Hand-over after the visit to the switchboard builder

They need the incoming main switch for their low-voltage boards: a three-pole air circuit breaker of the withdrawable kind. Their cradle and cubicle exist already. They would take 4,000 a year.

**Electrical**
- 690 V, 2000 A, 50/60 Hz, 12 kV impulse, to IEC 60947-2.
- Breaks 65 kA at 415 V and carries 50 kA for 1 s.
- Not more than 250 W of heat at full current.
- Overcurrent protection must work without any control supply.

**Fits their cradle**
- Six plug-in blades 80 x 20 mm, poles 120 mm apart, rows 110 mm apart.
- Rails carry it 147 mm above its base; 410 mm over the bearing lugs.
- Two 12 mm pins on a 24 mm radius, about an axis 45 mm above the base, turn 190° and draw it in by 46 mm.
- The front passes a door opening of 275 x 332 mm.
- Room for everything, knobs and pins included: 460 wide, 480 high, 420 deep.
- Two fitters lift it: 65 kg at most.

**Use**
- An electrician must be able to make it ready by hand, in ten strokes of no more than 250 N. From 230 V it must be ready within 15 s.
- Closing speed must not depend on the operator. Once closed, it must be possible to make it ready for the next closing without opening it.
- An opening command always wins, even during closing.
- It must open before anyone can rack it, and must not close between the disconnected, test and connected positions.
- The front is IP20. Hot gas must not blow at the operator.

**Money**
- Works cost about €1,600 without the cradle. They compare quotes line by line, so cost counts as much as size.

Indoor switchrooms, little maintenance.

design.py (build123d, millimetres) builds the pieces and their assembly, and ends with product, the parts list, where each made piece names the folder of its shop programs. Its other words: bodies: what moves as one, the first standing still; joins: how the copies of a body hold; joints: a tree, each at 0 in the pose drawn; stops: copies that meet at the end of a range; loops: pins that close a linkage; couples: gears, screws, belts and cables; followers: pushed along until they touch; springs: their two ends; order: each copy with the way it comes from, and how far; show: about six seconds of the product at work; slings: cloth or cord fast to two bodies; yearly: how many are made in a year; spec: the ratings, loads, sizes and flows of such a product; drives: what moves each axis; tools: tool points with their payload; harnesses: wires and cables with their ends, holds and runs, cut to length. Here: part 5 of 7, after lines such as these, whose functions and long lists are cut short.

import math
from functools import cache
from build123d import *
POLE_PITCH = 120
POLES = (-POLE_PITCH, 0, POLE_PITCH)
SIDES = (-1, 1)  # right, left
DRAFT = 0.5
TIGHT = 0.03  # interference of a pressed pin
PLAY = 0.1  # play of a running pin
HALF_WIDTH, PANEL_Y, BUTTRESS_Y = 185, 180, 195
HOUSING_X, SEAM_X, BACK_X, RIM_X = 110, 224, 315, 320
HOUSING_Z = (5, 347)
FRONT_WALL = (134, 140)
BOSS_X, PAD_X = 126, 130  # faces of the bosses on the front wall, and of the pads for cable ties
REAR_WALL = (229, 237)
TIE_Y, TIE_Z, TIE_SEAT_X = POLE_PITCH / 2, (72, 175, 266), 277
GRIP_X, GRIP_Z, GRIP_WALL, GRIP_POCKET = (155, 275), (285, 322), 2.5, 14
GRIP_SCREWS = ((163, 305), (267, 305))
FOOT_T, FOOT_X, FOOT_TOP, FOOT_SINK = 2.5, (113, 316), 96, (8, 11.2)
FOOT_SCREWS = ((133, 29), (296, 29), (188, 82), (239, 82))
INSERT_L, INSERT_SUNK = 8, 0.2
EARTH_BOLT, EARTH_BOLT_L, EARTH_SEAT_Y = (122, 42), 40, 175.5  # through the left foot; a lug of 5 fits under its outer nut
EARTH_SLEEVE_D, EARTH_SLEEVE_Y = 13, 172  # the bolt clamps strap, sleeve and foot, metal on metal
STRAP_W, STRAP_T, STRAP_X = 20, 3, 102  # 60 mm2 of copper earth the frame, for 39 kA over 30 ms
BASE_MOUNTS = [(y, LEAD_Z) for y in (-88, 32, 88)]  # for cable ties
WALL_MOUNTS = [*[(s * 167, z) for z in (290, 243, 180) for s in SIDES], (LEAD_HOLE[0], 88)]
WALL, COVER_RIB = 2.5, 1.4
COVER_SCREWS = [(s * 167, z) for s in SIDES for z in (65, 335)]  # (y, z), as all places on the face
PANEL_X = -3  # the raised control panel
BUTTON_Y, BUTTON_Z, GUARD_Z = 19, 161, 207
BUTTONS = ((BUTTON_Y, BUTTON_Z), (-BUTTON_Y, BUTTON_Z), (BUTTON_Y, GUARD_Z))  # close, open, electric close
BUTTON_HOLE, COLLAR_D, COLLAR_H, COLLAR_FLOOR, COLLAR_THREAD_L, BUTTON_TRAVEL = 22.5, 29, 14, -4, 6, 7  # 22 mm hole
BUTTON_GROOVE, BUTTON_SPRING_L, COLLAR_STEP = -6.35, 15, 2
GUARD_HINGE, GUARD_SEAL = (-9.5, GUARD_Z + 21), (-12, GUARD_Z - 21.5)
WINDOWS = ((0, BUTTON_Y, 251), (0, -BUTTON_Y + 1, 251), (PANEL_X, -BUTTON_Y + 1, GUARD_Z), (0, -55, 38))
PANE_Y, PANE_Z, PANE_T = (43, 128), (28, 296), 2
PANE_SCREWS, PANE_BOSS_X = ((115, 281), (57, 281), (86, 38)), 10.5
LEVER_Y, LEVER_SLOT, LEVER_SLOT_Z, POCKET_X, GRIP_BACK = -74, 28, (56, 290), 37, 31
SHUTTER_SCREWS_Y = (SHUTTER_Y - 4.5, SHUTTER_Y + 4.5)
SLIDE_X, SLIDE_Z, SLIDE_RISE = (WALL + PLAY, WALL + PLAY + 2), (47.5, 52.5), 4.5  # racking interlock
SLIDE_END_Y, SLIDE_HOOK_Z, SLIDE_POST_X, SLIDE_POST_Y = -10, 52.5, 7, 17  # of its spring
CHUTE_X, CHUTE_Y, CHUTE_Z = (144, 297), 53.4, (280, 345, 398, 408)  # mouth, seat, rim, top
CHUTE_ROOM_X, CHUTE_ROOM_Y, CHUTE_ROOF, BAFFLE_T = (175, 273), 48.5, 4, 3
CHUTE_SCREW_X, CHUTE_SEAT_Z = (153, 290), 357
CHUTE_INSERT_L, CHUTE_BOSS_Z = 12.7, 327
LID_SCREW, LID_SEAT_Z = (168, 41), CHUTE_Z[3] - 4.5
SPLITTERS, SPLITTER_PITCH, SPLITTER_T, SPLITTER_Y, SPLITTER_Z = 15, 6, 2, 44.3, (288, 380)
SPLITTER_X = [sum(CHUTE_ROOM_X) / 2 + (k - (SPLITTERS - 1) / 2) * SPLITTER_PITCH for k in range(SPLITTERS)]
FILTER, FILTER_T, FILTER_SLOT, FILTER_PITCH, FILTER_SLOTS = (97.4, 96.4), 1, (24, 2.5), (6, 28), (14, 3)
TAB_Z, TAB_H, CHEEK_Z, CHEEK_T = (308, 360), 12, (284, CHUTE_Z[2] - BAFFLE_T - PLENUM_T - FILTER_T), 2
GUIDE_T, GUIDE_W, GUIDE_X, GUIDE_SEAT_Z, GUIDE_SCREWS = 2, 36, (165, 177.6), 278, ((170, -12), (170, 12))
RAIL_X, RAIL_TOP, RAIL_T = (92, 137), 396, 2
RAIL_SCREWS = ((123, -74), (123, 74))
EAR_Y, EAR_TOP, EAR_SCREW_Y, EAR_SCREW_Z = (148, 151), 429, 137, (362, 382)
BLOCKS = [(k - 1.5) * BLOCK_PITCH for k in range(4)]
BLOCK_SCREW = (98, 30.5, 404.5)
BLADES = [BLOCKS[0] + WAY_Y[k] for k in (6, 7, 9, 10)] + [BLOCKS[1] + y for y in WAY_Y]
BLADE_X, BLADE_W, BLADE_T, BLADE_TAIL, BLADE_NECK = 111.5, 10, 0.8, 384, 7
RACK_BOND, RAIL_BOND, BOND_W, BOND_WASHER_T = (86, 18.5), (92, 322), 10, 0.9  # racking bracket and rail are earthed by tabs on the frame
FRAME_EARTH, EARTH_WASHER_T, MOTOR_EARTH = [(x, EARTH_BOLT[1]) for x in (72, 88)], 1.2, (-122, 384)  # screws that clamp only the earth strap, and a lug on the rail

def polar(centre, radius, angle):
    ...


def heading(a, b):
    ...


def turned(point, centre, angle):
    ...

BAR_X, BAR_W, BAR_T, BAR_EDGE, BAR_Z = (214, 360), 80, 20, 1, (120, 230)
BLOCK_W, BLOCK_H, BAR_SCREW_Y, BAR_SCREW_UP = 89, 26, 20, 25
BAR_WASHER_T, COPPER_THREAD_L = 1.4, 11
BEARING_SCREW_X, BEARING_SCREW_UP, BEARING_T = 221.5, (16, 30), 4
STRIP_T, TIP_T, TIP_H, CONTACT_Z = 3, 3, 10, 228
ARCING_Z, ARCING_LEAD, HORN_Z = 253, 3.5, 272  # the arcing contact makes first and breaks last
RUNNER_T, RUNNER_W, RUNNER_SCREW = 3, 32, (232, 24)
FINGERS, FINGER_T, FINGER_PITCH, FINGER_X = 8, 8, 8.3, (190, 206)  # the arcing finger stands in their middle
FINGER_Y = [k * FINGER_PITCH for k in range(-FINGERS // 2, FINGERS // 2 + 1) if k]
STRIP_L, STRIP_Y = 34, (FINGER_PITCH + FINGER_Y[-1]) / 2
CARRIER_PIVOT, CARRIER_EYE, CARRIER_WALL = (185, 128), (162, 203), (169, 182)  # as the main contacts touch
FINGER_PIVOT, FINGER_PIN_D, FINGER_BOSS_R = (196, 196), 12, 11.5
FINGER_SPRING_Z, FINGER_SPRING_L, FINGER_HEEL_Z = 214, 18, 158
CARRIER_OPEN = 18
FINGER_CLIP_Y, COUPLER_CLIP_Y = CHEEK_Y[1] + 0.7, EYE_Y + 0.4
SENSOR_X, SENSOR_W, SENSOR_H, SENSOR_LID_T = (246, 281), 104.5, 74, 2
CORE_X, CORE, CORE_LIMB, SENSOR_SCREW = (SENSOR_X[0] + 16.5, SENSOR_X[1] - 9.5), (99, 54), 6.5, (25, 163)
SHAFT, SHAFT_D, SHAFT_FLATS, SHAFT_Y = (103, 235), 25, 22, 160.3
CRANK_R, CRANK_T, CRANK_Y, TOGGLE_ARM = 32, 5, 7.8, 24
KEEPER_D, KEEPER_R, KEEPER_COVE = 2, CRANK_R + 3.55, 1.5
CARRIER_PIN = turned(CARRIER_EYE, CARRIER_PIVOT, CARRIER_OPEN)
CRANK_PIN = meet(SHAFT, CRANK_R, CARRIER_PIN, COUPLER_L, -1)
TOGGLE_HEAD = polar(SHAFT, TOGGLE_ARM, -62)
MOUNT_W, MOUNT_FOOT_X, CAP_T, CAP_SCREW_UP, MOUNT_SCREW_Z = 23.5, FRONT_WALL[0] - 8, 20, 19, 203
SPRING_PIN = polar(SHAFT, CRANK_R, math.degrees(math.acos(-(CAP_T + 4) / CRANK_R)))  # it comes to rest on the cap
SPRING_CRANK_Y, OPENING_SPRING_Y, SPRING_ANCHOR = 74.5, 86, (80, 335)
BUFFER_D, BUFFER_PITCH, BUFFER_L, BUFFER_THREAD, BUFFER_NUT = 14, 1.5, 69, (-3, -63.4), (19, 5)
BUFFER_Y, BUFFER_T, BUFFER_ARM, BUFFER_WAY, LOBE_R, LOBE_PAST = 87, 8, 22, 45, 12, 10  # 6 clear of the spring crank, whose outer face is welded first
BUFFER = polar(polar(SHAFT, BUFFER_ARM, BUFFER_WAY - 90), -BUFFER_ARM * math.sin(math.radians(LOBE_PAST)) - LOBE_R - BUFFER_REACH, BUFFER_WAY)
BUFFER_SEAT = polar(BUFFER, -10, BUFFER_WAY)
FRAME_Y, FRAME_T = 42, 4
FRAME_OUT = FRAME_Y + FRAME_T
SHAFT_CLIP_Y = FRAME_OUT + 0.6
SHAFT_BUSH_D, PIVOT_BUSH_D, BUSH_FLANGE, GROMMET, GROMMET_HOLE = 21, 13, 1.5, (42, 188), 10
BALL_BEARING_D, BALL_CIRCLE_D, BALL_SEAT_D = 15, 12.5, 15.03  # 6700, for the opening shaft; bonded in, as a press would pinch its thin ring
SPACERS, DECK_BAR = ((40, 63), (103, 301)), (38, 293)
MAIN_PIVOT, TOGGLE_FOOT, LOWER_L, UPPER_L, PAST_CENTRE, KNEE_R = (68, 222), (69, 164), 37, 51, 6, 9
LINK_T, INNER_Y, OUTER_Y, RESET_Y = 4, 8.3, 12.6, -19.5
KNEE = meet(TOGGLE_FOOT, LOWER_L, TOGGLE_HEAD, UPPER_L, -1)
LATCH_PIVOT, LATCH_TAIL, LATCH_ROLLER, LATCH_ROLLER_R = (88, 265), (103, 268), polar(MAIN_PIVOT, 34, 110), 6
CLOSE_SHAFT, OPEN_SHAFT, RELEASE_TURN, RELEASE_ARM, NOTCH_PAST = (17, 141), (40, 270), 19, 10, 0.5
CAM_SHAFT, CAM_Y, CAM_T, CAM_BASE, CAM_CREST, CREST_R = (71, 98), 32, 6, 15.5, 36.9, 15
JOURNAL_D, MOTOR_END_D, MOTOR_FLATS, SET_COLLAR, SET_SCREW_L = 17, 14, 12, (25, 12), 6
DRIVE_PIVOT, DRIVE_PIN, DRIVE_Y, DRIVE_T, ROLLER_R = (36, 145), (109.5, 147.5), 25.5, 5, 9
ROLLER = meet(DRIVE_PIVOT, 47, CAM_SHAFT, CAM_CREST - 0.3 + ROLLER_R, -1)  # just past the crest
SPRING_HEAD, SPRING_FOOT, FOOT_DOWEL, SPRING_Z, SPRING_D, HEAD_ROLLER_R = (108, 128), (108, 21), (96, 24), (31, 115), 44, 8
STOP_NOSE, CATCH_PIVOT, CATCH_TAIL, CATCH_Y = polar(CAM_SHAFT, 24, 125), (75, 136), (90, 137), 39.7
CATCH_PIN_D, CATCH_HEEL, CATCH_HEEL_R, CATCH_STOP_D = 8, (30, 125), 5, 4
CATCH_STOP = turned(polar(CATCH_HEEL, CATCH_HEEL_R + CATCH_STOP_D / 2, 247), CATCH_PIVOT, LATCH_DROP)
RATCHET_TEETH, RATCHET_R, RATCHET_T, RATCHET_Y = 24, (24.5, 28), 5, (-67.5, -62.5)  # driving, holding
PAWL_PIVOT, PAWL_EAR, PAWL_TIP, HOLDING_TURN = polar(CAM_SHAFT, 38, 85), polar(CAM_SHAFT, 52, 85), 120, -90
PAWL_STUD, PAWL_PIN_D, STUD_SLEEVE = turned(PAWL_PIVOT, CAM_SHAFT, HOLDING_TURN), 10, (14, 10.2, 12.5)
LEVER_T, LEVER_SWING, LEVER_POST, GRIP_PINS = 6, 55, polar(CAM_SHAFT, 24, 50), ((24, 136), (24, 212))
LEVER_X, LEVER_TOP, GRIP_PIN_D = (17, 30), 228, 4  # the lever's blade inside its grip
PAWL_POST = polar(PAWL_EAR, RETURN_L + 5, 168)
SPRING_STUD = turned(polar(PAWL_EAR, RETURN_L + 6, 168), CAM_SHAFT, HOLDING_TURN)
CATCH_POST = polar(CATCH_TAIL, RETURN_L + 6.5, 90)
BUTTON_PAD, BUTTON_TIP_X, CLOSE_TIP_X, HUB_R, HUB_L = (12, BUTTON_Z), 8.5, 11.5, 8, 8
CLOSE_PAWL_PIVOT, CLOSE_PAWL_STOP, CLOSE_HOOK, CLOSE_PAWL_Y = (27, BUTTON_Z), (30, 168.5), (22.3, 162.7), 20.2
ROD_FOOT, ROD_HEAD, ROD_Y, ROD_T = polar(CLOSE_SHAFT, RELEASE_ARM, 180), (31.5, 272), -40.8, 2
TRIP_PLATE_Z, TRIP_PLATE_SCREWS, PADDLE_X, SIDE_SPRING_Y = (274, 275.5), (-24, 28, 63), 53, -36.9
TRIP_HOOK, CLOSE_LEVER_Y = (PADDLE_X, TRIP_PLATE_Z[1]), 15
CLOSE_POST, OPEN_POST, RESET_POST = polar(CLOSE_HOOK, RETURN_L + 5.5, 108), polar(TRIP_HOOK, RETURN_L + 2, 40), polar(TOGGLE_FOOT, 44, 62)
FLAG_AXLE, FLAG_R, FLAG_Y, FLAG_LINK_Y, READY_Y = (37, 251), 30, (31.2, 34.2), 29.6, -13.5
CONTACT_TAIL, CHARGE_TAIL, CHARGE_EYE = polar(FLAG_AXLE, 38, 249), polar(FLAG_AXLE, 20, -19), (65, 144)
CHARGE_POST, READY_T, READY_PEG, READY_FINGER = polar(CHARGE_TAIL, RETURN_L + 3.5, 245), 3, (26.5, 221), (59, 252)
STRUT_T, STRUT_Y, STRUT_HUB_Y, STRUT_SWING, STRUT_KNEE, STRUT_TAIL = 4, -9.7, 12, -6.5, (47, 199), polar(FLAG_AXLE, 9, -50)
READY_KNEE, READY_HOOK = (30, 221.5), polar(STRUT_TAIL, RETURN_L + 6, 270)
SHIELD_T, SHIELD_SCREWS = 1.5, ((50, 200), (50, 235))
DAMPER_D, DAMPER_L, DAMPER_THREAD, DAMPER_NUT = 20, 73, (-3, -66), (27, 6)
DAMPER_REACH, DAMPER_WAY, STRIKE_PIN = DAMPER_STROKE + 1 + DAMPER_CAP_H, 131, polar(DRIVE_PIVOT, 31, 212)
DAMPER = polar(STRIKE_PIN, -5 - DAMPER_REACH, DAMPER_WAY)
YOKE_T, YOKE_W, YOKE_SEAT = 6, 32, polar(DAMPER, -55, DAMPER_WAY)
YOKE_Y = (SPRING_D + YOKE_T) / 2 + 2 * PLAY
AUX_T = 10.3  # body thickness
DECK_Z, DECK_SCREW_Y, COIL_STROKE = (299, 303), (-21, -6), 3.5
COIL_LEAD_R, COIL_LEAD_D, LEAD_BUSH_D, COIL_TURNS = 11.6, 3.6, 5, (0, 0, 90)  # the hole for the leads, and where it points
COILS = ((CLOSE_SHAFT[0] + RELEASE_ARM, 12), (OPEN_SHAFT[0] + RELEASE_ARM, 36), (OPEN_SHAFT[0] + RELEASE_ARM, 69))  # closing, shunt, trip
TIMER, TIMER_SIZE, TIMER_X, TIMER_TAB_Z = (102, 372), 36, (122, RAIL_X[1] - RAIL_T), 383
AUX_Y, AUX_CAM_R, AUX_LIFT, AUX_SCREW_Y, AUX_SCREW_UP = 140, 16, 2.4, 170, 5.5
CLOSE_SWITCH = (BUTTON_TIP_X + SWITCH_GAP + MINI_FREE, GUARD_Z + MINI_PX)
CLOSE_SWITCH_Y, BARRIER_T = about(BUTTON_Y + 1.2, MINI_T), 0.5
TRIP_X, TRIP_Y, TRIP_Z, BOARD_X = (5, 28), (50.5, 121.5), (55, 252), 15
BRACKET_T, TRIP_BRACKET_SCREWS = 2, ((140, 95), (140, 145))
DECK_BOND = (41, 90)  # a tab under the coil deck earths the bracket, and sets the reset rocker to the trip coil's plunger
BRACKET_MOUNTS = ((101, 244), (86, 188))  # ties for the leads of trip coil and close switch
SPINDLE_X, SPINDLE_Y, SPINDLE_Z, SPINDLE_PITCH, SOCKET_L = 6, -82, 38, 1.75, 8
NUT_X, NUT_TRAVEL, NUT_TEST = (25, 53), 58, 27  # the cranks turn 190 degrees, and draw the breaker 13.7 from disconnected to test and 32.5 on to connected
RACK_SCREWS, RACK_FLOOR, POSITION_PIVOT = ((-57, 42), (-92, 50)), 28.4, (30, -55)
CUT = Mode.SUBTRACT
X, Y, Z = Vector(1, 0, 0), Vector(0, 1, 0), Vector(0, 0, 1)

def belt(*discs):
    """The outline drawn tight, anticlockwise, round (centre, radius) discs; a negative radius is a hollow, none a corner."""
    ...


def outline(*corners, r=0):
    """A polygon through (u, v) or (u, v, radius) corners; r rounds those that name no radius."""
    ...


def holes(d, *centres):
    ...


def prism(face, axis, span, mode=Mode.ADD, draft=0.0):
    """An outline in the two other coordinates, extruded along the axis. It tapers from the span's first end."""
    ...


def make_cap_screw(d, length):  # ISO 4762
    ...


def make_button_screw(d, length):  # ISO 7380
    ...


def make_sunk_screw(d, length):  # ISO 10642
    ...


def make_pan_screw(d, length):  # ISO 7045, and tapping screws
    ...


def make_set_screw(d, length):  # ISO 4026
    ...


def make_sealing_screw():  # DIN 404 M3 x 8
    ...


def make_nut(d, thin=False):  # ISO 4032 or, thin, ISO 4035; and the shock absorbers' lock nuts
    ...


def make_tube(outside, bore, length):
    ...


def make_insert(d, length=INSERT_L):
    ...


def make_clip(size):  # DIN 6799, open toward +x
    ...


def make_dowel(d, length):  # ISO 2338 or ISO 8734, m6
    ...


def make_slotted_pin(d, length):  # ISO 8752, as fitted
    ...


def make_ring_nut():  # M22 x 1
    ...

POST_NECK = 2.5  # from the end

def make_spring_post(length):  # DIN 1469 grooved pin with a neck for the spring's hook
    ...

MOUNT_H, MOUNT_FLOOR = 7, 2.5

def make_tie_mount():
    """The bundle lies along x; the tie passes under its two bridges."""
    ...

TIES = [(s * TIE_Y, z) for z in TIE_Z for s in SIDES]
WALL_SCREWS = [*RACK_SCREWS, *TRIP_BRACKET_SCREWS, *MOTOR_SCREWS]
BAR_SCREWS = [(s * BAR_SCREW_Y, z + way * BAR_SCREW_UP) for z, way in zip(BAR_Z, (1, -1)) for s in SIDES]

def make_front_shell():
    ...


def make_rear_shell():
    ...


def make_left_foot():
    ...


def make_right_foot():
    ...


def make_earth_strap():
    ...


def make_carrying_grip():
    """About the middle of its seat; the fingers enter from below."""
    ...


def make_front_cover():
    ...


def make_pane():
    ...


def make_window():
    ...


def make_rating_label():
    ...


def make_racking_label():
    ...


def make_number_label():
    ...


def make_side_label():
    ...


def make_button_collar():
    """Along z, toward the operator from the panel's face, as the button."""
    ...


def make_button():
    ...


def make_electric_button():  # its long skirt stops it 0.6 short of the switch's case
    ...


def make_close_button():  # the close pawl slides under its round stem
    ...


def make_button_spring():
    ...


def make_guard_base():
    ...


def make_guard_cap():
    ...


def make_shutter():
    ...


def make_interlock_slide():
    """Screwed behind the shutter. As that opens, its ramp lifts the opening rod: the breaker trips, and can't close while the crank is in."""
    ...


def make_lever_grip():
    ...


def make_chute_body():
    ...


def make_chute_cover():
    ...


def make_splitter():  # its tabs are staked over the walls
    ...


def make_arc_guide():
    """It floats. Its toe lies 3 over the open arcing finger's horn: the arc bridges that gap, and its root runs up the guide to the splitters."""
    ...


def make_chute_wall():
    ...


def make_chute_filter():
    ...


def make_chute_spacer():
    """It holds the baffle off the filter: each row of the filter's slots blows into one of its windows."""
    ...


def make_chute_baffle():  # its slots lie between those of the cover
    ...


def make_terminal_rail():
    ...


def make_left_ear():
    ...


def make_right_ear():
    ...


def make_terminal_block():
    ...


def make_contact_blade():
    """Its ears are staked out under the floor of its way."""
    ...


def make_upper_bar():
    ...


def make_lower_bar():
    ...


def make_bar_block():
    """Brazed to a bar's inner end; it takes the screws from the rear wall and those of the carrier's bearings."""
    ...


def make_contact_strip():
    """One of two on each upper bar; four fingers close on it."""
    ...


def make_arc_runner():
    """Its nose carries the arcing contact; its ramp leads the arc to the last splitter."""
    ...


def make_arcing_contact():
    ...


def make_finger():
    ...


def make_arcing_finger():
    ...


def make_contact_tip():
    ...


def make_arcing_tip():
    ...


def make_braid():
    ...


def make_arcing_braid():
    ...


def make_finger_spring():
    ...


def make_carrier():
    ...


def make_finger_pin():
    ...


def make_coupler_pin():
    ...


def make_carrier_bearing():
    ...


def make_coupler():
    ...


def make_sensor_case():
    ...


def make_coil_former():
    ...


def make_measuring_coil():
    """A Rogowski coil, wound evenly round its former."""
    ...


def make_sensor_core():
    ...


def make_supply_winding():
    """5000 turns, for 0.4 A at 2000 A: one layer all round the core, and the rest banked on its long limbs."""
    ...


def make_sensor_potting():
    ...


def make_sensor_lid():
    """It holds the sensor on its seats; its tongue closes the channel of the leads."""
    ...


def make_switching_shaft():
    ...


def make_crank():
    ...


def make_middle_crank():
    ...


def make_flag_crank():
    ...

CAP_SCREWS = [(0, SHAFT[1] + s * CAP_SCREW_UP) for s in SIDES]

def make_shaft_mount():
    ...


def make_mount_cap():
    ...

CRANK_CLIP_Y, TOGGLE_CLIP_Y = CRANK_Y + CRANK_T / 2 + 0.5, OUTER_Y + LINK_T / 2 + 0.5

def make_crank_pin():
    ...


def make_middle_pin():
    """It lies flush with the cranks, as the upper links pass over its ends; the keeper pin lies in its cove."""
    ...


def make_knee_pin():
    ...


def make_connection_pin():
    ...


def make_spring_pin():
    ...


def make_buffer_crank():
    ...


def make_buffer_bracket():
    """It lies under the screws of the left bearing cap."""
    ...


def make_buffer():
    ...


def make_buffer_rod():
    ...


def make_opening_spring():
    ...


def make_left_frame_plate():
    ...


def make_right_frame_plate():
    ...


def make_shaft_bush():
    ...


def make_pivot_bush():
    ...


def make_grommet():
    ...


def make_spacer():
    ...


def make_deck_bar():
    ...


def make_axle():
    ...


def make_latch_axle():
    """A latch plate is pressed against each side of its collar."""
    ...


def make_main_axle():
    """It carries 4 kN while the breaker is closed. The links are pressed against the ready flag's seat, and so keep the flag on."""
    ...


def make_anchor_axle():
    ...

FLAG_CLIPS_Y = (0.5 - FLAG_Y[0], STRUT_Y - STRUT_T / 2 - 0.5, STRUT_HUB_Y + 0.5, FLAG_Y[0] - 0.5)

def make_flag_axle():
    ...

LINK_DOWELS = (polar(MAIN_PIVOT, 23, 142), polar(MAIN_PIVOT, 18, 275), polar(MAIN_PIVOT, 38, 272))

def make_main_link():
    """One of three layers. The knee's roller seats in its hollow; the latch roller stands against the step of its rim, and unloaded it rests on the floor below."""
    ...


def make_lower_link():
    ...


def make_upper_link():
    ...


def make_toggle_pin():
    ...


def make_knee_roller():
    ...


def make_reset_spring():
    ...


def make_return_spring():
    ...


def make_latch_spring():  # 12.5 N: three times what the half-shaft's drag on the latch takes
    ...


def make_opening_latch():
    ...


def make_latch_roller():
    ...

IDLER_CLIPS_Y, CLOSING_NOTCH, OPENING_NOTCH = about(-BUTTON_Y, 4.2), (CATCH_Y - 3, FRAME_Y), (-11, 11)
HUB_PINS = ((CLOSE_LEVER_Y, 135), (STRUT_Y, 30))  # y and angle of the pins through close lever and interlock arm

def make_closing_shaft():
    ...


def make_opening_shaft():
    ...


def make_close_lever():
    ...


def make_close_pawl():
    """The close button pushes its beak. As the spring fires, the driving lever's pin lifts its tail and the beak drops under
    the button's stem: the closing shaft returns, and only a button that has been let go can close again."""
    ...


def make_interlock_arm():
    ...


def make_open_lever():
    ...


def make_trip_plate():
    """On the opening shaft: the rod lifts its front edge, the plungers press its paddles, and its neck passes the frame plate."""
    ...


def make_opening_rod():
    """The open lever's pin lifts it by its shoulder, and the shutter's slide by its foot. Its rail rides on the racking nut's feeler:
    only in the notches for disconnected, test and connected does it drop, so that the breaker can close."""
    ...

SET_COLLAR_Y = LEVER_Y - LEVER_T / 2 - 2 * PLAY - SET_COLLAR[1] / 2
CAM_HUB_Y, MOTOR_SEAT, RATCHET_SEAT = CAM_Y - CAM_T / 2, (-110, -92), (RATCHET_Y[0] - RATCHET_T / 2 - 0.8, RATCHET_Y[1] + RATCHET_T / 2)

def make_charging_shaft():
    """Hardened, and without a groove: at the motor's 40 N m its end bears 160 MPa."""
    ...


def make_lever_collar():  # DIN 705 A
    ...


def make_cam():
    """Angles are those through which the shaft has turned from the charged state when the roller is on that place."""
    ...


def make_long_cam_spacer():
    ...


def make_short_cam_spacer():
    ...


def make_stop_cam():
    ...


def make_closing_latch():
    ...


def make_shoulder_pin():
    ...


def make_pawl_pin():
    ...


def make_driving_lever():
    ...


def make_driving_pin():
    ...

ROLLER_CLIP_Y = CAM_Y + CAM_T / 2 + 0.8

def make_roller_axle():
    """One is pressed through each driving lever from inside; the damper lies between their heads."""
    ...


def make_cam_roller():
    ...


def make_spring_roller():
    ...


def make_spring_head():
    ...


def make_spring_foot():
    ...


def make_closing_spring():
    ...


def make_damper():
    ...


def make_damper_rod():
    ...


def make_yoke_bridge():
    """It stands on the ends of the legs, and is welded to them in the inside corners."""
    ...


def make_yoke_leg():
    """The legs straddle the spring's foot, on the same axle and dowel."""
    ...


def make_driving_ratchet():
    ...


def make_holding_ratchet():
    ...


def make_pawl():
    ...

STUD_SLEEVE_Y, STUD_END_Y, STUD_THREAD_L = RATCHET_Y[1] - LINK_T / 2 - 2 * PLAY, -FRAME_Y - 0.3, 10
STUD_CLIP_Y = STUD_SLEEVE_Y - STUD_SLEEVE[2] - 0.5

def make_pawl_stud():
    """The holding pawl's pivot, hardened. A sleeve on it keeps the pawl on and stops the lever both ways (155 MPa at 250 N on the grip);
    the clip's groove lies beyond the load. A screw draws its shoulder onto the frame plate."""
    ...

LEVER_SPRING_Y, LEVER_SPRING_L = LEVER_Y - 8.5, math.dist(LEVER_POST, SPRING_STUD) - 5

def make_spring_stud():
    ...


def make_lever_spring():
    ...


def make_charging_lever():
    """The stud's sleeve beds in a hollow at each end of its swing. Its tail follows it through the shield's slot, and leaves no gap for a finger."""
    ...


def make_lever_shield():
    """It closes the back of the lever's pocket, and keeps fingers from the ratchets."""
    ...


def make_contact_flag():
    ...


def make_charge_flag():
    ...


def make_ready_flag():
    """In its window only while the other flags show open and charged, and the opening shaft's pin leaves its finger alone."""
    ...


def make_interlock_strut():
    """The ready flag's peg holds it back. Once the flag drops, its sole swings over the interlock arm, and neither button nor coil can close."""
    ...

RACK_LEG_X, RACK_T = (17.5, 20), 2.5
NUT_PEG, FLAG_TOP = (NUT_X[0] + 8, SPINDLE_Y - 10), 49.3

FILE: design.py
def make_position_flag():
    way, reach = heading(POSITION_PIVOT, NUT_PEG), math.dist(POSITION_PIVOT, polar(NUT_PEG, NUT_TRAVEL, 0))
    with BuildPart() as body:
        with BuildSketch(Plane.XY.offset(FLAG_TOP - 2)):
            add(belt((POSITION_PIVOT, 5.5), (polar(POSITION_PIVOT, reach, way), 5)))
            add(outline(POSITION_PIVOT, polar(POSITION_PIVOT, 24.5, 144), polar(POSITION_PIVOT, 24.5, 166)))
            add(belt((polar(NUT_PEG, -0.5, way), 1.6), (polar(POSITION_PIVOT, reach + 0.5, way), 1.6)), mode=CUT)
            holes(3.2, POSITION_PIVOT)
        extrude(amount=2)
        with BuildSketch(mode=Mode.PRIVATE) as drum:
            with Locations(POSITION_PIVOT):
                Circle(25)
                Circle(23.2, mode=CUT)
            add(outline(POSITION_PIVOT, polar(POSITION_PIVOT, 40, 140), polar(POSITION_PIVOT, 40, 170)), mode=Mode.INTERSECT)
        prism(drum.face(), "z", (FLAG_TOP, 30.3), draft=DRAFT)
    return body.part


# Places
def point(p, y=0.0):
    return [p[0], y, p[1]]


def toward(angle):
    return point(polar((0, 0), 1, angle))


def layer(y):
    return Pos(0, y, 0)


def laid(a, b, y):
    """For a piece drawn along x from its origin: from a toward b."""
    return Pos(*point(a, y)) * Rot(Y=-heading(a, b))


def swung(centre, angle, y=0.0):
    return Pos(*point(centre, y)) * Rot(Y=-angle) * Pos(-centre[0], 0, -centre[1])


def across(p, y=0.0, way=1, turn=0):
    """For a piece drawn along z: along the product's y."""
    return Plane(point(p, y), x_dir=toward(turn), z_dir=Y * way).location


def facing(x, p, way=-1):
    """For a piece drawn along z: toward the operator, or with way = 1 toward the terminals; p is (y, z)."""
    return Plane((x, *p), x_dir=Y * way, z_dir=X * way).location


def hung(a, b, y, gap=0.0):
    """For a spring or its guide: its z runs from a toward b, beginning gap from a."""
    return Plane(point(polar(a, gap, heading(a, b)), y), x_dir=toward(heading(a, b) - 90), z_dir=toward(heading(a, b))).location


def centred(part):
    """A pin or clip about the middle of its length."""
    return Pos(0, 0, -part.bounding_box().center().Z) * part


def opened(y):
    return swung(CARRIER_PIVOT, CARRIER_OPEN, y)


MAIN_FINGERS = [pole + y for pole in POLES for y in FINGER_Y]
ALL_FINGERS = [*MAIN_FINGERS, *POLES]
HOLDING_EAR = turned(PAWL_EAR, CAM_SHAFT, HOLDING_TURN)
PAWL_Y = LEVER_Y + LEVER_T / 2 + 2.25
LATCH_SPRINGS = [  # the body that is pulled and its hook, the hook's radius, the body that anchors it and its post, y
    ("opening latch", LATCH_TAIL, 3, "frame", SPACERS[1], 0),
    ("closing latch", CATCH_TAIL, 4.5, "frame", CATCH_POST, CATCH_Y - 1.5),
]

RETURN_SPRINGS = [
    ("close pawl", CLOSE_HOOK, 3.5, "frame", CLOSE_POST, CLOSE_PAWL_Y),
    ("opening shaft", TRIP_HOOK, 0, "frame", OPEN_POST, SIDE_SPRING_Y),
    ("ready flag", READY_HOOK, 3, "interlock strut", STRUT_TAIL, (READY_Y + STRUT_Y) / 2),
    ("driving pawl", PAWL_EAR, 3, "lever", PAWL_POST, PAWL_Y + 0.5),
    ("holding pawl", HOLDING_EAR, 3, "frame", SPRING_STUD, RATCHET_Y[1]),
    ("charge flag", CHARGE_TAIL, 1.5, "frame", CHARGE_POST, SIDE_SPRING_Y),
]
AUX_SWITCHES = [s * (AUX_Y + (k + 0.5) * AUX_T) for s in SIDES for k in range(2)]
CLOSE_SWITCH_PLACE = across(CLOSE_SWITCH, CLOSE_SWITCH_Y[0], turn=-90)
BUFFER_PLACE = hung(BUFFER, polar(BUFFER, 1, BUFFER_WAY), BUFFER_Y)
DAMPER_PLACE = hung(DAMPER, STRIKE_PIN, 0)
TRIP_COIL = Pos(*COILS[2], DECK_Z[1]) * Rot(Z=COIL_TURNS[2])
INSERTS_M6 = [  # the mouth of each hole, looking out
    *[facing(HOUSING_X, p) for p in COVER_SCREWS],
    *[facing(BOSS_X, p) for p in WALL_SCREWS],
    *[facing(FRONT_WALL[0], (s * TIE_Y, MOUNT_SCREW_Z)) for s in SIDES],
    *[across(p, s * HALF_WIDTH, s) for s in SIDES for p in FOOT_SCREWS],
]
INSERTS_M5 = [across(p, s * HALF_WIDTH, s) for s in SIDES for p in GRIP_SCREWS]
CHUTE_INSERTS = [Pos(x, y, CHUTE_Z[1]) for x in CHUTE_SCREW_X for y in POLES]
TIE_MOUNTS = [
    *[facing(SEAM_X, p) for p in BASE_MOUNTS],
    *[facing(PAD_X, p) * Rot(Z=90) for p in WALL_MOUNTS],
    *[facing(TRIP_X[1] + BRACKET_T, p, 1) * Rot(Z=turn) for p, turn in zip(BRACKET_MOUNTS, (90, 0))],
]
EARTH_HEAD_Y, EARTH_NUTS_Y = EARTH_SLEEVE_Y - STRAP_T - BAR_WASHER_T, (HALF_WIDTH + FOOT_T + BAR_WASHER_T, HALF_WIDTH + FOOT_T + 2 * BAR_WASHER_T + 4)
BONDS = [across(RACK_BOND, -FRAME_OUT - RACK_T, -1), across(RAIL_BOND, FRAME_OUT + RAIL_T), Pos(*DECK_BOND, DECK_Z[1]), facing(TIMER_X[1], MOTOR_EARTH)]
SHUTTER_SPRING = across((sum(SLIDE_X) / 2, SLIDE_HOOK_Z), SLIDE_END_Y)

if __name__ == "__main__":
    assembly = Compound(children=[
        Pos() * make_rear_shell(),  # Rear shell-1
        Pos() * make_front_shell(),  # Front shell-1
        *[at * Pos(0, 0, -INSERT_L - INSERT_SUNK) * make_insert(6) for at in INSERTS_M6],  # Insert M6
        *[at * Pos(0, 0, -INSERT_L - INSERT_SUNK) * make_insert(5) for at in INSERTS_M5],  # Insert M5
        *[at * Pos(0, 0, -CHUTE_INSERT_L - INSERT_SUNK) * make_insert(6, CHUTE_INSERT_L) for at in CHUTE_INSERTS],  # Chute insert
        *[facing(TIE_SEAT_X, p, 1) * make_tube(16, 8.4, 1.6) for p in TIES],  # Tie washer
        *[facing(TIE_SEAT_X + 1.6, p, 1) * make_cap_screw(8, 160) for p in TIES],  # Tie bolt
        *[facing(FRONT_WALL[0] - FRAME_T, p) * make_nut(8) for p in TIES[:4]],  # Tie nut
        Pos() * make_right_foot(),  # Right foot-1
        Pos() * make_left_foot(),  # Left foot-1
        *[across(p, s * (HALF_WIDTH + FOOT_T + 1.12), s) * make_sunk_screw(6, 10) for s in SIDES for p in FOOT_SCREWS],  # Foot screw
        across(EARTH_BOLT, EARTH_HEAD_Y, -1) * make_cap_screw(8, EARTH_BOLT_L),  # Earth bolt-1
        Pos() * make_earth_strap(),  # Earth strap-1
        across(EARTH_BOLT, EARTH_SLEEVE_Y) * make_tube(EARTH_SLEEVE_D, 8.4, HALF_WIDTH - EARTH_SLEEVE_Y),  # Earth sleeve-1
        *[across(EARTH_BOLT, y, -1) * make_tube(16, 8.2, BAR_WASHER_T) for y in (*EARTH_NUTS_Y, EARTH_SLEEVE_Y - STRAP_T)],  # Earth washer
        across(EARTH_BOLT, EARTH_NUTS_Y[0]) * make_nut(8, True),  # Earth back nut-1
        across(EARTH_BOLT, EARTH_NUTS_Y[1]) * make_nut(8),  # Earth nut-1
        *[across(p, FRAME_OUT + STRAP_T) * make_tube(12, 6.1, EARTH_WASHER_T) for p in FRAME_EARTH],  # Frame earth washer
        *[across(p, FRAME_OUT + STRAP_T + EARTH_WASHER_T) * make_cap_screw(6, 10) for p in FRAME_EARTH],  # Frame earth screw
        *[at * make_tie_mount() for at in TIE_MOUNTS],  # Tie mount
        *[at * Pos(0, 0, MOUNT_FLOOR) * make_pan_screw(2.9, 9.5) for at in TIE_MOUNTS],  # Tie mount screw
        *[Pos(sum(GRIP_X) / 2, s * HALF_WIDTH, 0) * Rot(Z=90 - 90 * s) * make_carrying_grip() for s in SIDES],  # Carrying grip
        *[across(p, s * (HALF_WIDTH + 2.5), s) * make_pan_screw(5, 10) for s in SIDES for p in GRIP_SCREWS],  # Grip screw

        Pos() * make_front_cover(),  # Front cover-1
        *[facing(HOUSING_X - WALL, p) * make_tube(12, 6.4, 1.6) for p in COVER_SCREWS],  # Cover washer
        *[facing(HOUSING_X - WALL - 1.6, p) * make_cap_screw(6, 12) for p in COVER_SCREWS],  # Cover screw
        Pos() * make_pane(),  # Pane-1
        *[facing(PANE_T + INSERT_SUNK, p, 1) * make_insert(3) for p in PANE_SCREWS],  # Insert M3
        *[facing(0, p) * make_sealing_screw() for p in PANE_SCREWS],  # Sealing screw
        *[Pos(*at) * make_window() for at in WINDOWS],  # Window
        facing(0, (0, 322)) * make_rating_label(),  # Rating label-1
        facing(0, (-109, 108)) * make_racking_label(),  # Racking label-1
        facing(0, (-110, 293)) * make_number_label(),  # Number label-1
        across((197, 231), -PANEL_Y, -1) * make_side_label(),  # Side label-1
        *[facing(PANEL_X, p) * make_button_collar() for p in BUTTONS],  # Button collar
        *[facing(PANEL_X + WALL, p, 1) * make_ring_nut() for p in BUTTONS],  # Collar nut
        facing(PANEL_X, BUTTONS[0]) * make_close_button(),  # Close button-1
        facing(PANEL_X, BUTTONS[1]) * make_button(),  # Button-1
        facing(PANEL_X, BUTTONS[2]) * make_electric_button(),  # Electric button-1
        *[facing(PANEL_X - COLLAR_FLOOR, p) * make_button_spring() for p in BUTTONS],  # Button spring
        *[facing(PANEL_X - BUTTON_GROOVE, p) * centred(make_clip(4)) for p in BUTTONS],  # Button clip
        layer(BUTTON_Y) * make_guard_base(),  # Guard base-1
        layer(BUTTON_Y) * make_guard_cap(),  # Guard cap-1
        across(GUARD_HINGE, BUTTON_Y) * centred(make_slotted_pin(2, 28)),  # Guard pin-1
        Pos() * make_shutter(),  # Shutter-1
        Pos() * make_interlock_slide(),  # Interlock slide-1
        *[facing(SLIDE_X[1], (y, SPINDLE_Z), 1) * make_pan_screw(2.2, 6.5) for y in SHUTTER_SCREWS_Y],  # Shutter screw

        *[layer(y) * make_chute_body() for y in POLES],  # Chute body
        *[layer(y) * make_chute_cover() for y in POLES],  # Chute cover
        *[Pos(x, y, 0) * make_splitter() for y in POLES for x in SPLITTER_X],  # Splitter
        *[layer(y + s * (SPLITTER_Y + CHEEK_T / 2)) * make_chute_wall() for y in POLES for s in SIDES],  # Chute wall
        *[layer(y) * make_arc_guide() for y in POLES],  # Arc guide
        *[Pos(x, pole + y, GUIDE_SEAT_Z - GUIDE_T) * Rot(X=180) * make_pan_screw(3.5, 9.5) for pole in POLES for x, y in GUIDE_SCREWS],  # Guide screw
        *[Pos(sum(CHUTE_ROOM_X) / 2, y, CHEEK_Z[1]) * make_chute_filter() for y in POLES],  # Chute filter
        *[Pos(sum(CHUTE_ROOM_X) / 2, y, CHEEK_Z[1] + FILTER_T) * make_chute_spacer() for y in POLES],  # Chute spacer
        *[Pos(sum(CHUTE_ROOM_X) / 2, y, CHUTE_Z[2] - BAFFLE_T) * make_chute_baffle() for y in POLES],  # Chute baffle
        *[Pos(LID_SCREW[0], y + s * LID_SCREW[1], LID_SEAT_Z) * make_pan_screw(4.8, 19) for y in POLES for s in SIDES],  # Chute cover screw
        *[Pos(CHUTE_SCREW_X[0], y, CHUTE_SEAT_Z) * make_pan_screw(6, 25) for y in POLES],  # Chute front screw
        *[Pos(CHUTE_SCREW_X[1], y, LID_SEAT_Z) * make_pan_screw(6, 70) for y in POLES],  # Chute rear screw

        Pos() * make_terminal_rail(),  # Terminal rail-1
        *[Pos(*p, HOUSING_Z[1] + RAIL_T) * make_pan_screw(4.2, 13) for p in RAIL_SCREWS],  # Rail screw
        *[at * make_tube(8, 4.1, BOND_WASHER_T) for at in BONDS],  # Bond washer
        *[at * Pos(0, 0, BOND_WASHER_T) * make_pan_screw(4, 8) for at in BONDS],  # Bond screw
        Pos() * make_right_ear(),  # Right ear-1
        Pos() * make_left_ear(),  # Left ear-1
        *[facing(RAIL_X[1], (s * EAR_SCREW_Y, z), 1) * make_pan_screw(3.5, 13) for s in SIDES for z in EAR_SCREW_Z],  # Ear screw
        *[layer(y) * make_terminal_block() for y in BLOCKS],  # Terminal block
        *[Pos(BLADE_X, y, 0) * make_contact_blade() for y in BLADES],  # Contact blade
        *[Pos(BLOCK_SCREW[0], y + s * BLOCK_SCREW[1], BLOCK_SCREW[2]) * make_pan_screw(2.2, 13) for y in BLOCKS for s in SIDES],  # Block screw

        *[Pos(0, y, BAR_Z[0]) * make_lower_bar() for y in POLES],  # Lower bar
        *[Pos(0, y, BAR_Z[1]) * make_upper_bar() for y in POLES],  # Upper bar
        *[Pos(0, y, z) * Rot(X=turn) * make_bar_block() for z, turn in zip(BAR_Z, (0, 180)) for y in POLES],  # Bar block
        *[facing(REAR_WALL[1], (pole + y, z)) * make_tube(16, 8.2, BAR_WASHER_T) for pole in POLES for y, z in BAR_SCREWS],  # Bar washer
        *[facing(REAR_WALL[1], (pole + y, z), 1) * make_button_screw(8, 20) for pole in POLES for y, z in BAR_SCREWS],  # Bar screw
        *[Pos(BAR_X[0] - STRIP_T / 2, y + s * STRIP_Y, CONTACT_Z) * make_contact_strip() for y in POLES for s in SIDES],  # Contact strip
        *[layer(y) * make_arc_runner() for y in POLES],  # Arc runner
        *[Pos(RUNNER_SCREW[0], y + s * RUNNER_SCREW[1], BAR_Z[1] + BAR_T / 2 + RUNNER_T) * make_button_screw(5, 12) for y in POLES for s in SIDES],  # Runner screw
        *[Pos(BAR_X[0] - STRIP_T / 2, y, ARCING_Z) * make_arcing_contact() for y in POLES],  # Arcing contact
        *[opened(y) * make_carrier() for y in POLES],  # Carrier
        *[opened(y) * make_finger() for y in MAIN_FINGERS],  # Finger
        *[opened(y) * make_contact_tip() for y in MAIN_FINGERS],  # Contact tip
        *[opened(y) * make_arcing_finger() for y in POLES],  # Arcing finger
        *[opened(y) * make_arcing_tip() for y in POLES],  # Arcing tip
        *[opened(y) * facing(FINGER_X[0], (0, FINGER_SPRING_Z)) * make_finger_spring() for y in ALL_FINGERS],  # Finger spring
        *[layer(y) * make_braid() for y in MAIN_FINGERS],  # Braid
        *[layer(y) * make_arcing_braid() for y in POLES],  # Arcing braid
        *[opened(y) * across(FINGER_PIVOT) * make_finger_pin() for y in POLES],  # Finger pin
        *[opened(y) * across(FINGER_PIVOT, s * FINGER_CLIP_Y, turn=180) * centred(make_clip(9)) for y in POLES for s in SIDES],  # Finger clip
        *[across(CARRIER_PIVOT, y) * centred(make_dowel(10, 100)) for y in POLES],  # Carrier pivot
        *[layer(y + s * (BLOCK_W + BEARING_T) / 2) * make_carrier_bearing() for y in POLES for s in SIDES],  # Carrier bearing
        *[across((BEARING_SCREW_X, BAR_Z[0] + z), y + s * (BLOCK_W / 2 + BEARING_T), s) * make_button_screw(5, 12) for y in POLES for s in SIDES for z in BEARING_SCREW_UP],  # Bearing screw
        *[laid(CRANK_PIN, CARRIER_PIN, y) * make_coupler() for y in POLES],  # Coupler
        *[across(CARRIER_PIN, y) * make_coupler_pin() for y in POLES],  # Coupler pin
        *[across(CARRIER_PIN, y + s * COUPLER_CLIP_Y) * centred(make_clip(6)) for y in POLES for s in SIDES],  # Coupler clip
        *[Pos(0, y, BAR_Z[0]) * make_sensor_case() for y in POLES],  # Sensor case
        *[Pos(0, y, BAR_Z[0]) * make_measuring_coil() for y in POLES],  # Measuring coil
        *[Pos(0, y, BAR_Z[0]) * make_coil_former() for y in POLES],  # Coil former
        *[Pos(0, y, BAR_Z[0]) * make_sensor_potting() for y in POLES],  # Sensor potting
        *[Pos(0, y, BAR_Z[0]) * make_sensor_core() for y in POLES],  # Sensor core
        *[Pos(0, y, BAR_Z[0]) * make_supply_winding() for y in POLES],  # Supply winding
        *[layer(y) * make_sensor_lid() for y in POLES],  # Sensor lid
        *[facing(SENSOR_X[1] + SENSOR_LID_T, (y + s * SENSOR_SCREW[0], SENSOR_SCREW[1]), 1) * make_pan_screw(3.5, 13) for y in POLES for s in SIDES],  # Lid screw

        across(SHAFT) * make_switching_shaft(),  # Switching shaft-1
        *[laid(SHAFT, CRANK_PIN, y + s * CRANK_Y) * make_crank() for y in POLES[::2] for s in SIDES],  # Crank
        *[laid(SHAFT, SPRING_PIN, s * SPRING_CRANK_Y) * make_crank() for s in SIDES],  # Crank
        *[across(SPRING_PIN, s * SPRING_CRANK_Y, s) * make_spring_pin() for s in SIDES],  # Spring pin
        *[across(CRANK_PIN, s * POLE_PITCH) * make_crank_pin() for s in SIDES],  # Crank pin
        *[laid(SHAFT, CRANK_PIN, s * CRANK_Y) * make_middle_crank() for s in SIDES],  # Middle crank
        across(CRANK_PIN) * make_middle_pin(),  # Middle pin-1
        laid(SHAFT, CRANK_PIN, CRANK_Y) * Pos(KEEPER_R, 0) * centred(make_slotted_pin(KEEPER_D, 16)),  # Keeper pin-1
        laid(SHAFT, CRANK_PIN, FLAG_LINK_Y - 3.3) * make_flag_crank(),  # Flag crank-1
        across(TOGGLE_HEAD) * make_connection_pin(),  # Connection pin-1
        *[across(CRANK_PIN, y + s * CRANK_CLIP_Y) * centred(make_clip(6)) for y in POLES[::2] for s in SIDES],  # Crank clip
        *[across(TOGGLE_HEAD, s * TOGGLE_CLIP_Y) * centred(make_clip(6)) for s in SIDES],  # Crank clip
        *[layer(s * TIE_Y) * make_shaft_mount() for s in SIDES],  # Shaft mount
        *[layer(s * TIE_Y) * make_mount_cap() for s in SIDES],  # Mount cap
        *[facing(SHAFT[0] - CAP_T, (-TIE_Y, z)) * make_cap_screw(6, 30) for _, z in CAP_SCREWS],  # Cap screw
        *[facing(SHAFT[0] - CAP_T - BUFFER_T, (TIE_Y, z)) * make_cap_screw(6, 40) for _, z in CAP_SCREWS],  # Long cap screw
        layer(BUFFER_Y) * make_buffer_crank(),  # Buffer crank-1
        Pos() * make_buffer_bracket(),  # Buffer bracket-1
        BUFFER_PLACE * make_buffer(),  # Buffer-1
        BUFFER_PLACE * make_buffer_rod(),  # Buffer rod-1
        hung(BUFFER_SEAT, BUFFER, BUFFER_Y, -BUFFER_T / 2 - BUFFER_NUT[1]) * make_nut(BUFFER_D),  # Buffer nut-1
        *[facing(MOUNT_FOOT_X, (s * TIE_Y, MOUNT_SCREW_Z)) * make_cap_screw(6, 16) for s in SIDES],  # Mount screw
        *[hung(SPRING_PIN, SPRING_ANCHOR, s * OPENING_SPRING_Y, 5) * make_opening_spring() for s in SIDES],  # Opening spring

        Pos() * make_right_frame_plate(),  # Right frame plate-1
        Pos() * make_left_frame_plate(),  # Left frame plate-1
        *[across(CAM_SHAFT, way=s) * make_shaft_bush() for s in SIDES],  # Shaft bush
        *[across(DRIVE_PIVOT, way=s) * make_pivot_bush() for s in SIDES],  # Pivot bush
        across(GROMMET) * make_grommet(),  # Grommet-1
        *[across(p) * make_spacer() for p in SPACERS],  # Spacer
        across(DECK_BAR) * make_deck_bar(),  # Deck bar-1
        *[across(p, s * FRAME_OUT, s) * make_cap_screw(6, 12) for s in SIDES for p in (*SPACERS, DECK_BAR)],  # Frame screw
        across(SPRING_ANCHOR) * make_anchor_axle(),  # Anchor axle-1
        across(MAIN_PIVOT) * make_main_axle(),  # Main axle-1
        *[layer(k * LINK_T) * make_main_link() for k in (-1, 0, 1)],  # Main link
        *[across(p) * centred(make_dowel(4, 12)) for p in LINK_DOWELS],  # Link dowel
        *[laid(TOGGLE_FOOT, KNEE, s * INNER_Y) * make_lower_link() for s in SIDES],  # Lower link
        *[laid(KNEE, TOGGLE_HEAD, s * OUTER_Y) * make_upper_link() for s in SIDES],  # Upper link
        across(TOGGLE_FOOT) * make_toggle_pin(),  # Toggle pin-1
        across(KNEE) * make_knee_pin(),  # Knee pin-1
        across(KNEE, TOGGLE_CLIP_Y) * centred(make_clip(6)),  # Knee clip-1
        across(KNEE, -1.5 * LINK_T) * make_knee_roller(),  # Knee roller-1
        hung(TOGGLE_FOOT, RESET_POST, RESET_Y, 4) * make_reset_spring(),  # Reset spring-1
        *[across(p) * make_axle() for p in (DRIVE_PIVOT, SPRING_FOOT)],  # Axle
        across(LATCH_PIVOT) * make_latch_axle(),  # Latch axle-1
        *[layer(s * INNER_Y) * make_opening_latch() for s in SIDES],  # Opening latch
        *[across(p) * centred(make_dowel(6, 20)) for p in (LATCH_ROLLER, LATCH_TAIL)],  # Latch pin
        across(LATCH_ROLLER, -1.5 * LINK_T) * make_latch_roller(),  # Latch roller-1
        across(LATCH_ROLLER) * centred(make_tube(8 + TIGHT, 6 + PLAY / 2, 10)),  # Roller bush-1
        *[across(OPEN_SHAFT, s * FRAME_Y, s) * make_tube(BALL_BEARING_D, BALL_CIRCLE_D + PLAY / 2, FRAME_T) for s in SIDES],  # Outer ring
        *[across(OPEN_SHAFT, s * FRAME_Y, s) * make_tube(BALL_CIRCLE_D, 10, FRAME_T) for s in SIDES],  # Inner ring
        across(OPEN_SHAFT) * make_opening_shaft(),  # Opening shaft-1
        across(CLOSE_SHAFT) * make_closing_shaft(),  # Closing shaft-1
        *[across(p, s * SHAFT_CLIP_Y) * centred(make_clip(7)) for p in (OPEN_SHAFT, CLOSE_SHAFT) for s in SIDES],  # Shaft clip
        *[across(CLOSE_SHAFT, y, turn=90) * centred(make_clip(7)) for y in IDLER_CLIPS_Y],  # Shaft clip
        Pos() * make_trip_plate(),  # Trip plate-1
        *[Pos(OPEN_SHAFT[0], y, TRIP_PLATE_Z[1]) * make_pan_screw(3, 8) for y in TRIP_PLATE_SCREWS],  # Plate screw
        layer(CLOSE_LEVER_Y) * make_close_lever(),  # Close lever-1
        layer(CLOSE_PAWL_Y) * make_close_pawl(),  # Close pawl-1
        *[hung(CLOSE_SHAFT, polar(CLOSE_SHAFT, 1, angle), y) * centred(make_slotted_pin(3, 2 * HUB_R)) for y, angle in HUB_PINS],  # Hub pin
        across(CHARGE_EYE, DRIVE_Y + DRIVE_T / 2, -1) * make_slotted_pin(3, 10),  # Kick pin-1
        layer(-BUTTON_Y) * make_open_lever(),  # Open lever-1
        layer(ROD_Y) * make_opening_rod(),  # Opening rod-1
        across(ROD_FOOT, ROD_Y - 0.8) * make_dowel(3, 24),  # Rod pin-1
        across(CAM_SHAFT) * make_charging_shaft(),  # Charging shaft-1
        *[layer(s * CAM_Y) * make_cam() for s in SIDES],  # Cam
        layer(CATCH_Y) * make_stop_cam(),  # Stop cam-1
        across(CAM_SHAFT, way=-1) * make_long_cam_spacer(),  # Long cam spacer-1
        across(CAM_SHAFT) * make_short_cam_spacer(),  # Short cam spacer-1
        across(CAM_SHAFT, RATCHET_SEAT[0]) * make_tube(24, JOURNAL_D + PLAY, 0.8),  # Ratchet shim-1
        layer(CATCH_Y) * make_closing_latch(),  # Closing latch-1
        across(CATCH_PIVOT, FRAME_Y, -1) * make_shoulder_pin(),  # Shoulder pin-1
        across(PAWL_PIVOT, LEVER_Y + LEVER_T / 2) * make_pawl_pin(),  # Pawl pin-1
        *[layer(s * DRIVE_Y) * make_driving_lever() for s in SIDES],  # Driving lever
        across(DRIVE_PIN) * make_driving_pin(),  # Driving pin-1
        across(SPRING_HEAD) * centred(make_dowel(10, 55)),  # Head pin-1
        across(STRIKE_PIN) * centred(make_dowel(10, 55)),  # Strike pin-1
        *[across(ROLLER, way=s) * make_roller_axle() for s in SIDES],  # Roller axle
        *[across(ROLLER, s * (CAM_Y - CAM_T / 2 - 0.8), s) * make_cam_roller() for s in SIDES],  # Cam roller
        *[across(ROLLER, s * ROLLER_CLIP_Y) * centred(make_clip(7)) for s in SIDES],  # Roller clip
        across(SPRING_HEAD) * centred(make_spring_roller()),  # Spring roller-1
        Pos(SPRING_FOOT[0], 0, 0) * make_spring_foot(),  # Spring foot-1
        across(FOOT_DOWEL) * centred(make_dowel(6, 90)),  # Foot dowel-1
        Pos(SPRING_FOOT[0], 0, SPRING_Z[0]) * make_closing_spring(),  # Closing spring-1
        Pos(SPRING_FOOT[0], 0, 0) * make_spring_head(),  # Spring head-1

        hung(YOKE_SEAT, DAMPER, 0) * make_yoke_bridge(),  # Yoke bridge-1
        *[Pos(0, s * YOKE_Y) * make_yoke_leg() for s in SIDES],  # Yoke leg
        DAMPER_PLACE * make_damper(),  # Damper-1
        DAMPER_PLACE * make_damper_rod(),  # Damper rod-1
        *[hung(YOKE_SEAT, DAMPER, 0, at) * Rot(Z=30) * make_nut(DAMPER_D) for at in (YOKE_T / 2, -YOKE_T / 2 - DAMPER_NUT[1])],  # Damper nut
        layer(RATCHET_Y[0]) * make_driving_ratchet(),  # Driving ratchet-1
        layer(RATCHET_Y[1]) * make_holding_ratchet(),  # Holding ratchet-1
        layer(PAWL_Y) * make_pawl(),  # Pawl-1
        swung(CAM_SHAFT, HOLDING_TURN, RATCHET_Y[1]) * make_pawl(),  # Pawl-2
        across(PAWL_STUD) * make_pawl_stud(),  # Pawl stud-1
        across(PAWL_STUD, -FRAME_Y) * make_tube(18, 6.4, 1.6),  # Stud washer-1
        across(PAWL_STUD, 1.6 - FRAME_Y) * make_button_screw(6, 10),  # Stud screw-1
        across(PAWL_STUD, STUD_SLEEVE_Y, -1) * make_tube(*STUD_SLEEVE),  # Stud sleeve-1
        across(PAWL_STUD, STUD_CLIP_Y, turn=180) * centred(make_clip(7)),  # Stud clip-1
        across(SPRING_STUD) * make_spring_stud(),  # Spring stud-1
        layer(LEVER_Y) * make_charging_lever(),  # Charging lever-1
        layer(LEVER_Y) * make_lever_grip(),  # Lever grip-1
        across(GRIP_PINS[0], LEVER_Y) * centred(make_slotted_pin(GRIP_PIN_D, 16)),  # Grip pin-1
        across(GRIP_PINS[1], LEVER_Y) * centred(make_slotted_pin(GRIP_PIN_D, 20)),  # Long grip pin-1
        across(CAM_SHAFT, SET_COLLAR_Y, turn=-90) * make_lever_collar(),  # Lever collar-1
        hung(CAM_SHAFT, polar(CAM_SHAFT, 1, -90), SET_COLLAR_Y, MOTOR_END_D / 2 + SET_SCREW_L) * make_set_screw(6, SET_SCREW_L),  # Collar screw-1
        hung(LEVER_POST, SPRING_STUD, LEVER_SPRING_Y, 2) * make_lever_spring(),  # Lever spring-1
        Pos() * make_lever_shield(),  # Lever shield-1
        *[across(p, -FRAME_OUT - SHIELD_T, -1) * make_pan_screw(4, 6) for p in SHIELD_SCREWS],  # Shield screw
        *[hung(hook, post, y, r) * make_return_spring() for _, hook, r, _, post, y in RETURN_SPRINGS],  # Return spring
        SHUTTER_SPRING * make_return_spring(),  # Return spring-7
        *[hung(hook, post, y, r) * make_latch_spring() for _, hook, r, _, post, y in LATCH_SPRINGS],  # Latch spring
        across(CATCH_STOP, FRAME_OUT + 1, -1) * make_slotted_pin(CATCH_STOP_D, 10),  # Latch stop-1
        facing(SLIDE_POST_X, (SLIDE_POST_Y, SLIDE_HOOK_Z), 1) * make_pan_screw(2.9, 6.5),  # Post screw-1
        across(CATCH_POST, CATCH_Y + 8, -1) * make_spring_post(12),  # Short post-1
        across(PAWL_POST, PAWL_Y - 9) * make_spring_post(12),  # Short post-2
        across(LEVER_POST, LEVER_SPRING_Y + 9.5, -1) * make_spring_post(12),  # Short post-3
        *[across(p, -FRAME_OUT) * make_spring_post(12) for p in (OPEN_POST, CHARGE_POST)],  # Short post
        across(CLOSE_POST, CLOSE_PAWL_Y - POST_NECK + 30, -1) * make_spring_post(30),  # Long post-1
        across(RESET_POST, RESET_Y + POST_NECK - 30) * make_spring_post(30),  # Long post-2
        across(FLAG_AXLE) * make_flag_axle(),  # Flag axle-1
        *[across(FLAG_AXLE, y) * centred(make_clip(4)) for y in FLAG_CLIPS_Y],  # Flag clip
        Pos() * make_contact_flag(),  # Contact flag-1
        Pos() * make_charge_flag(),  # Charge flag-1
        Pos() * make_ready_flag(),  # Ready flag-1
        Pos() * make_interlock_strut(),  # Interlock strut-1
        layer(STRUT_Y) * make_interlock_arm(),  # Interlock arm-1
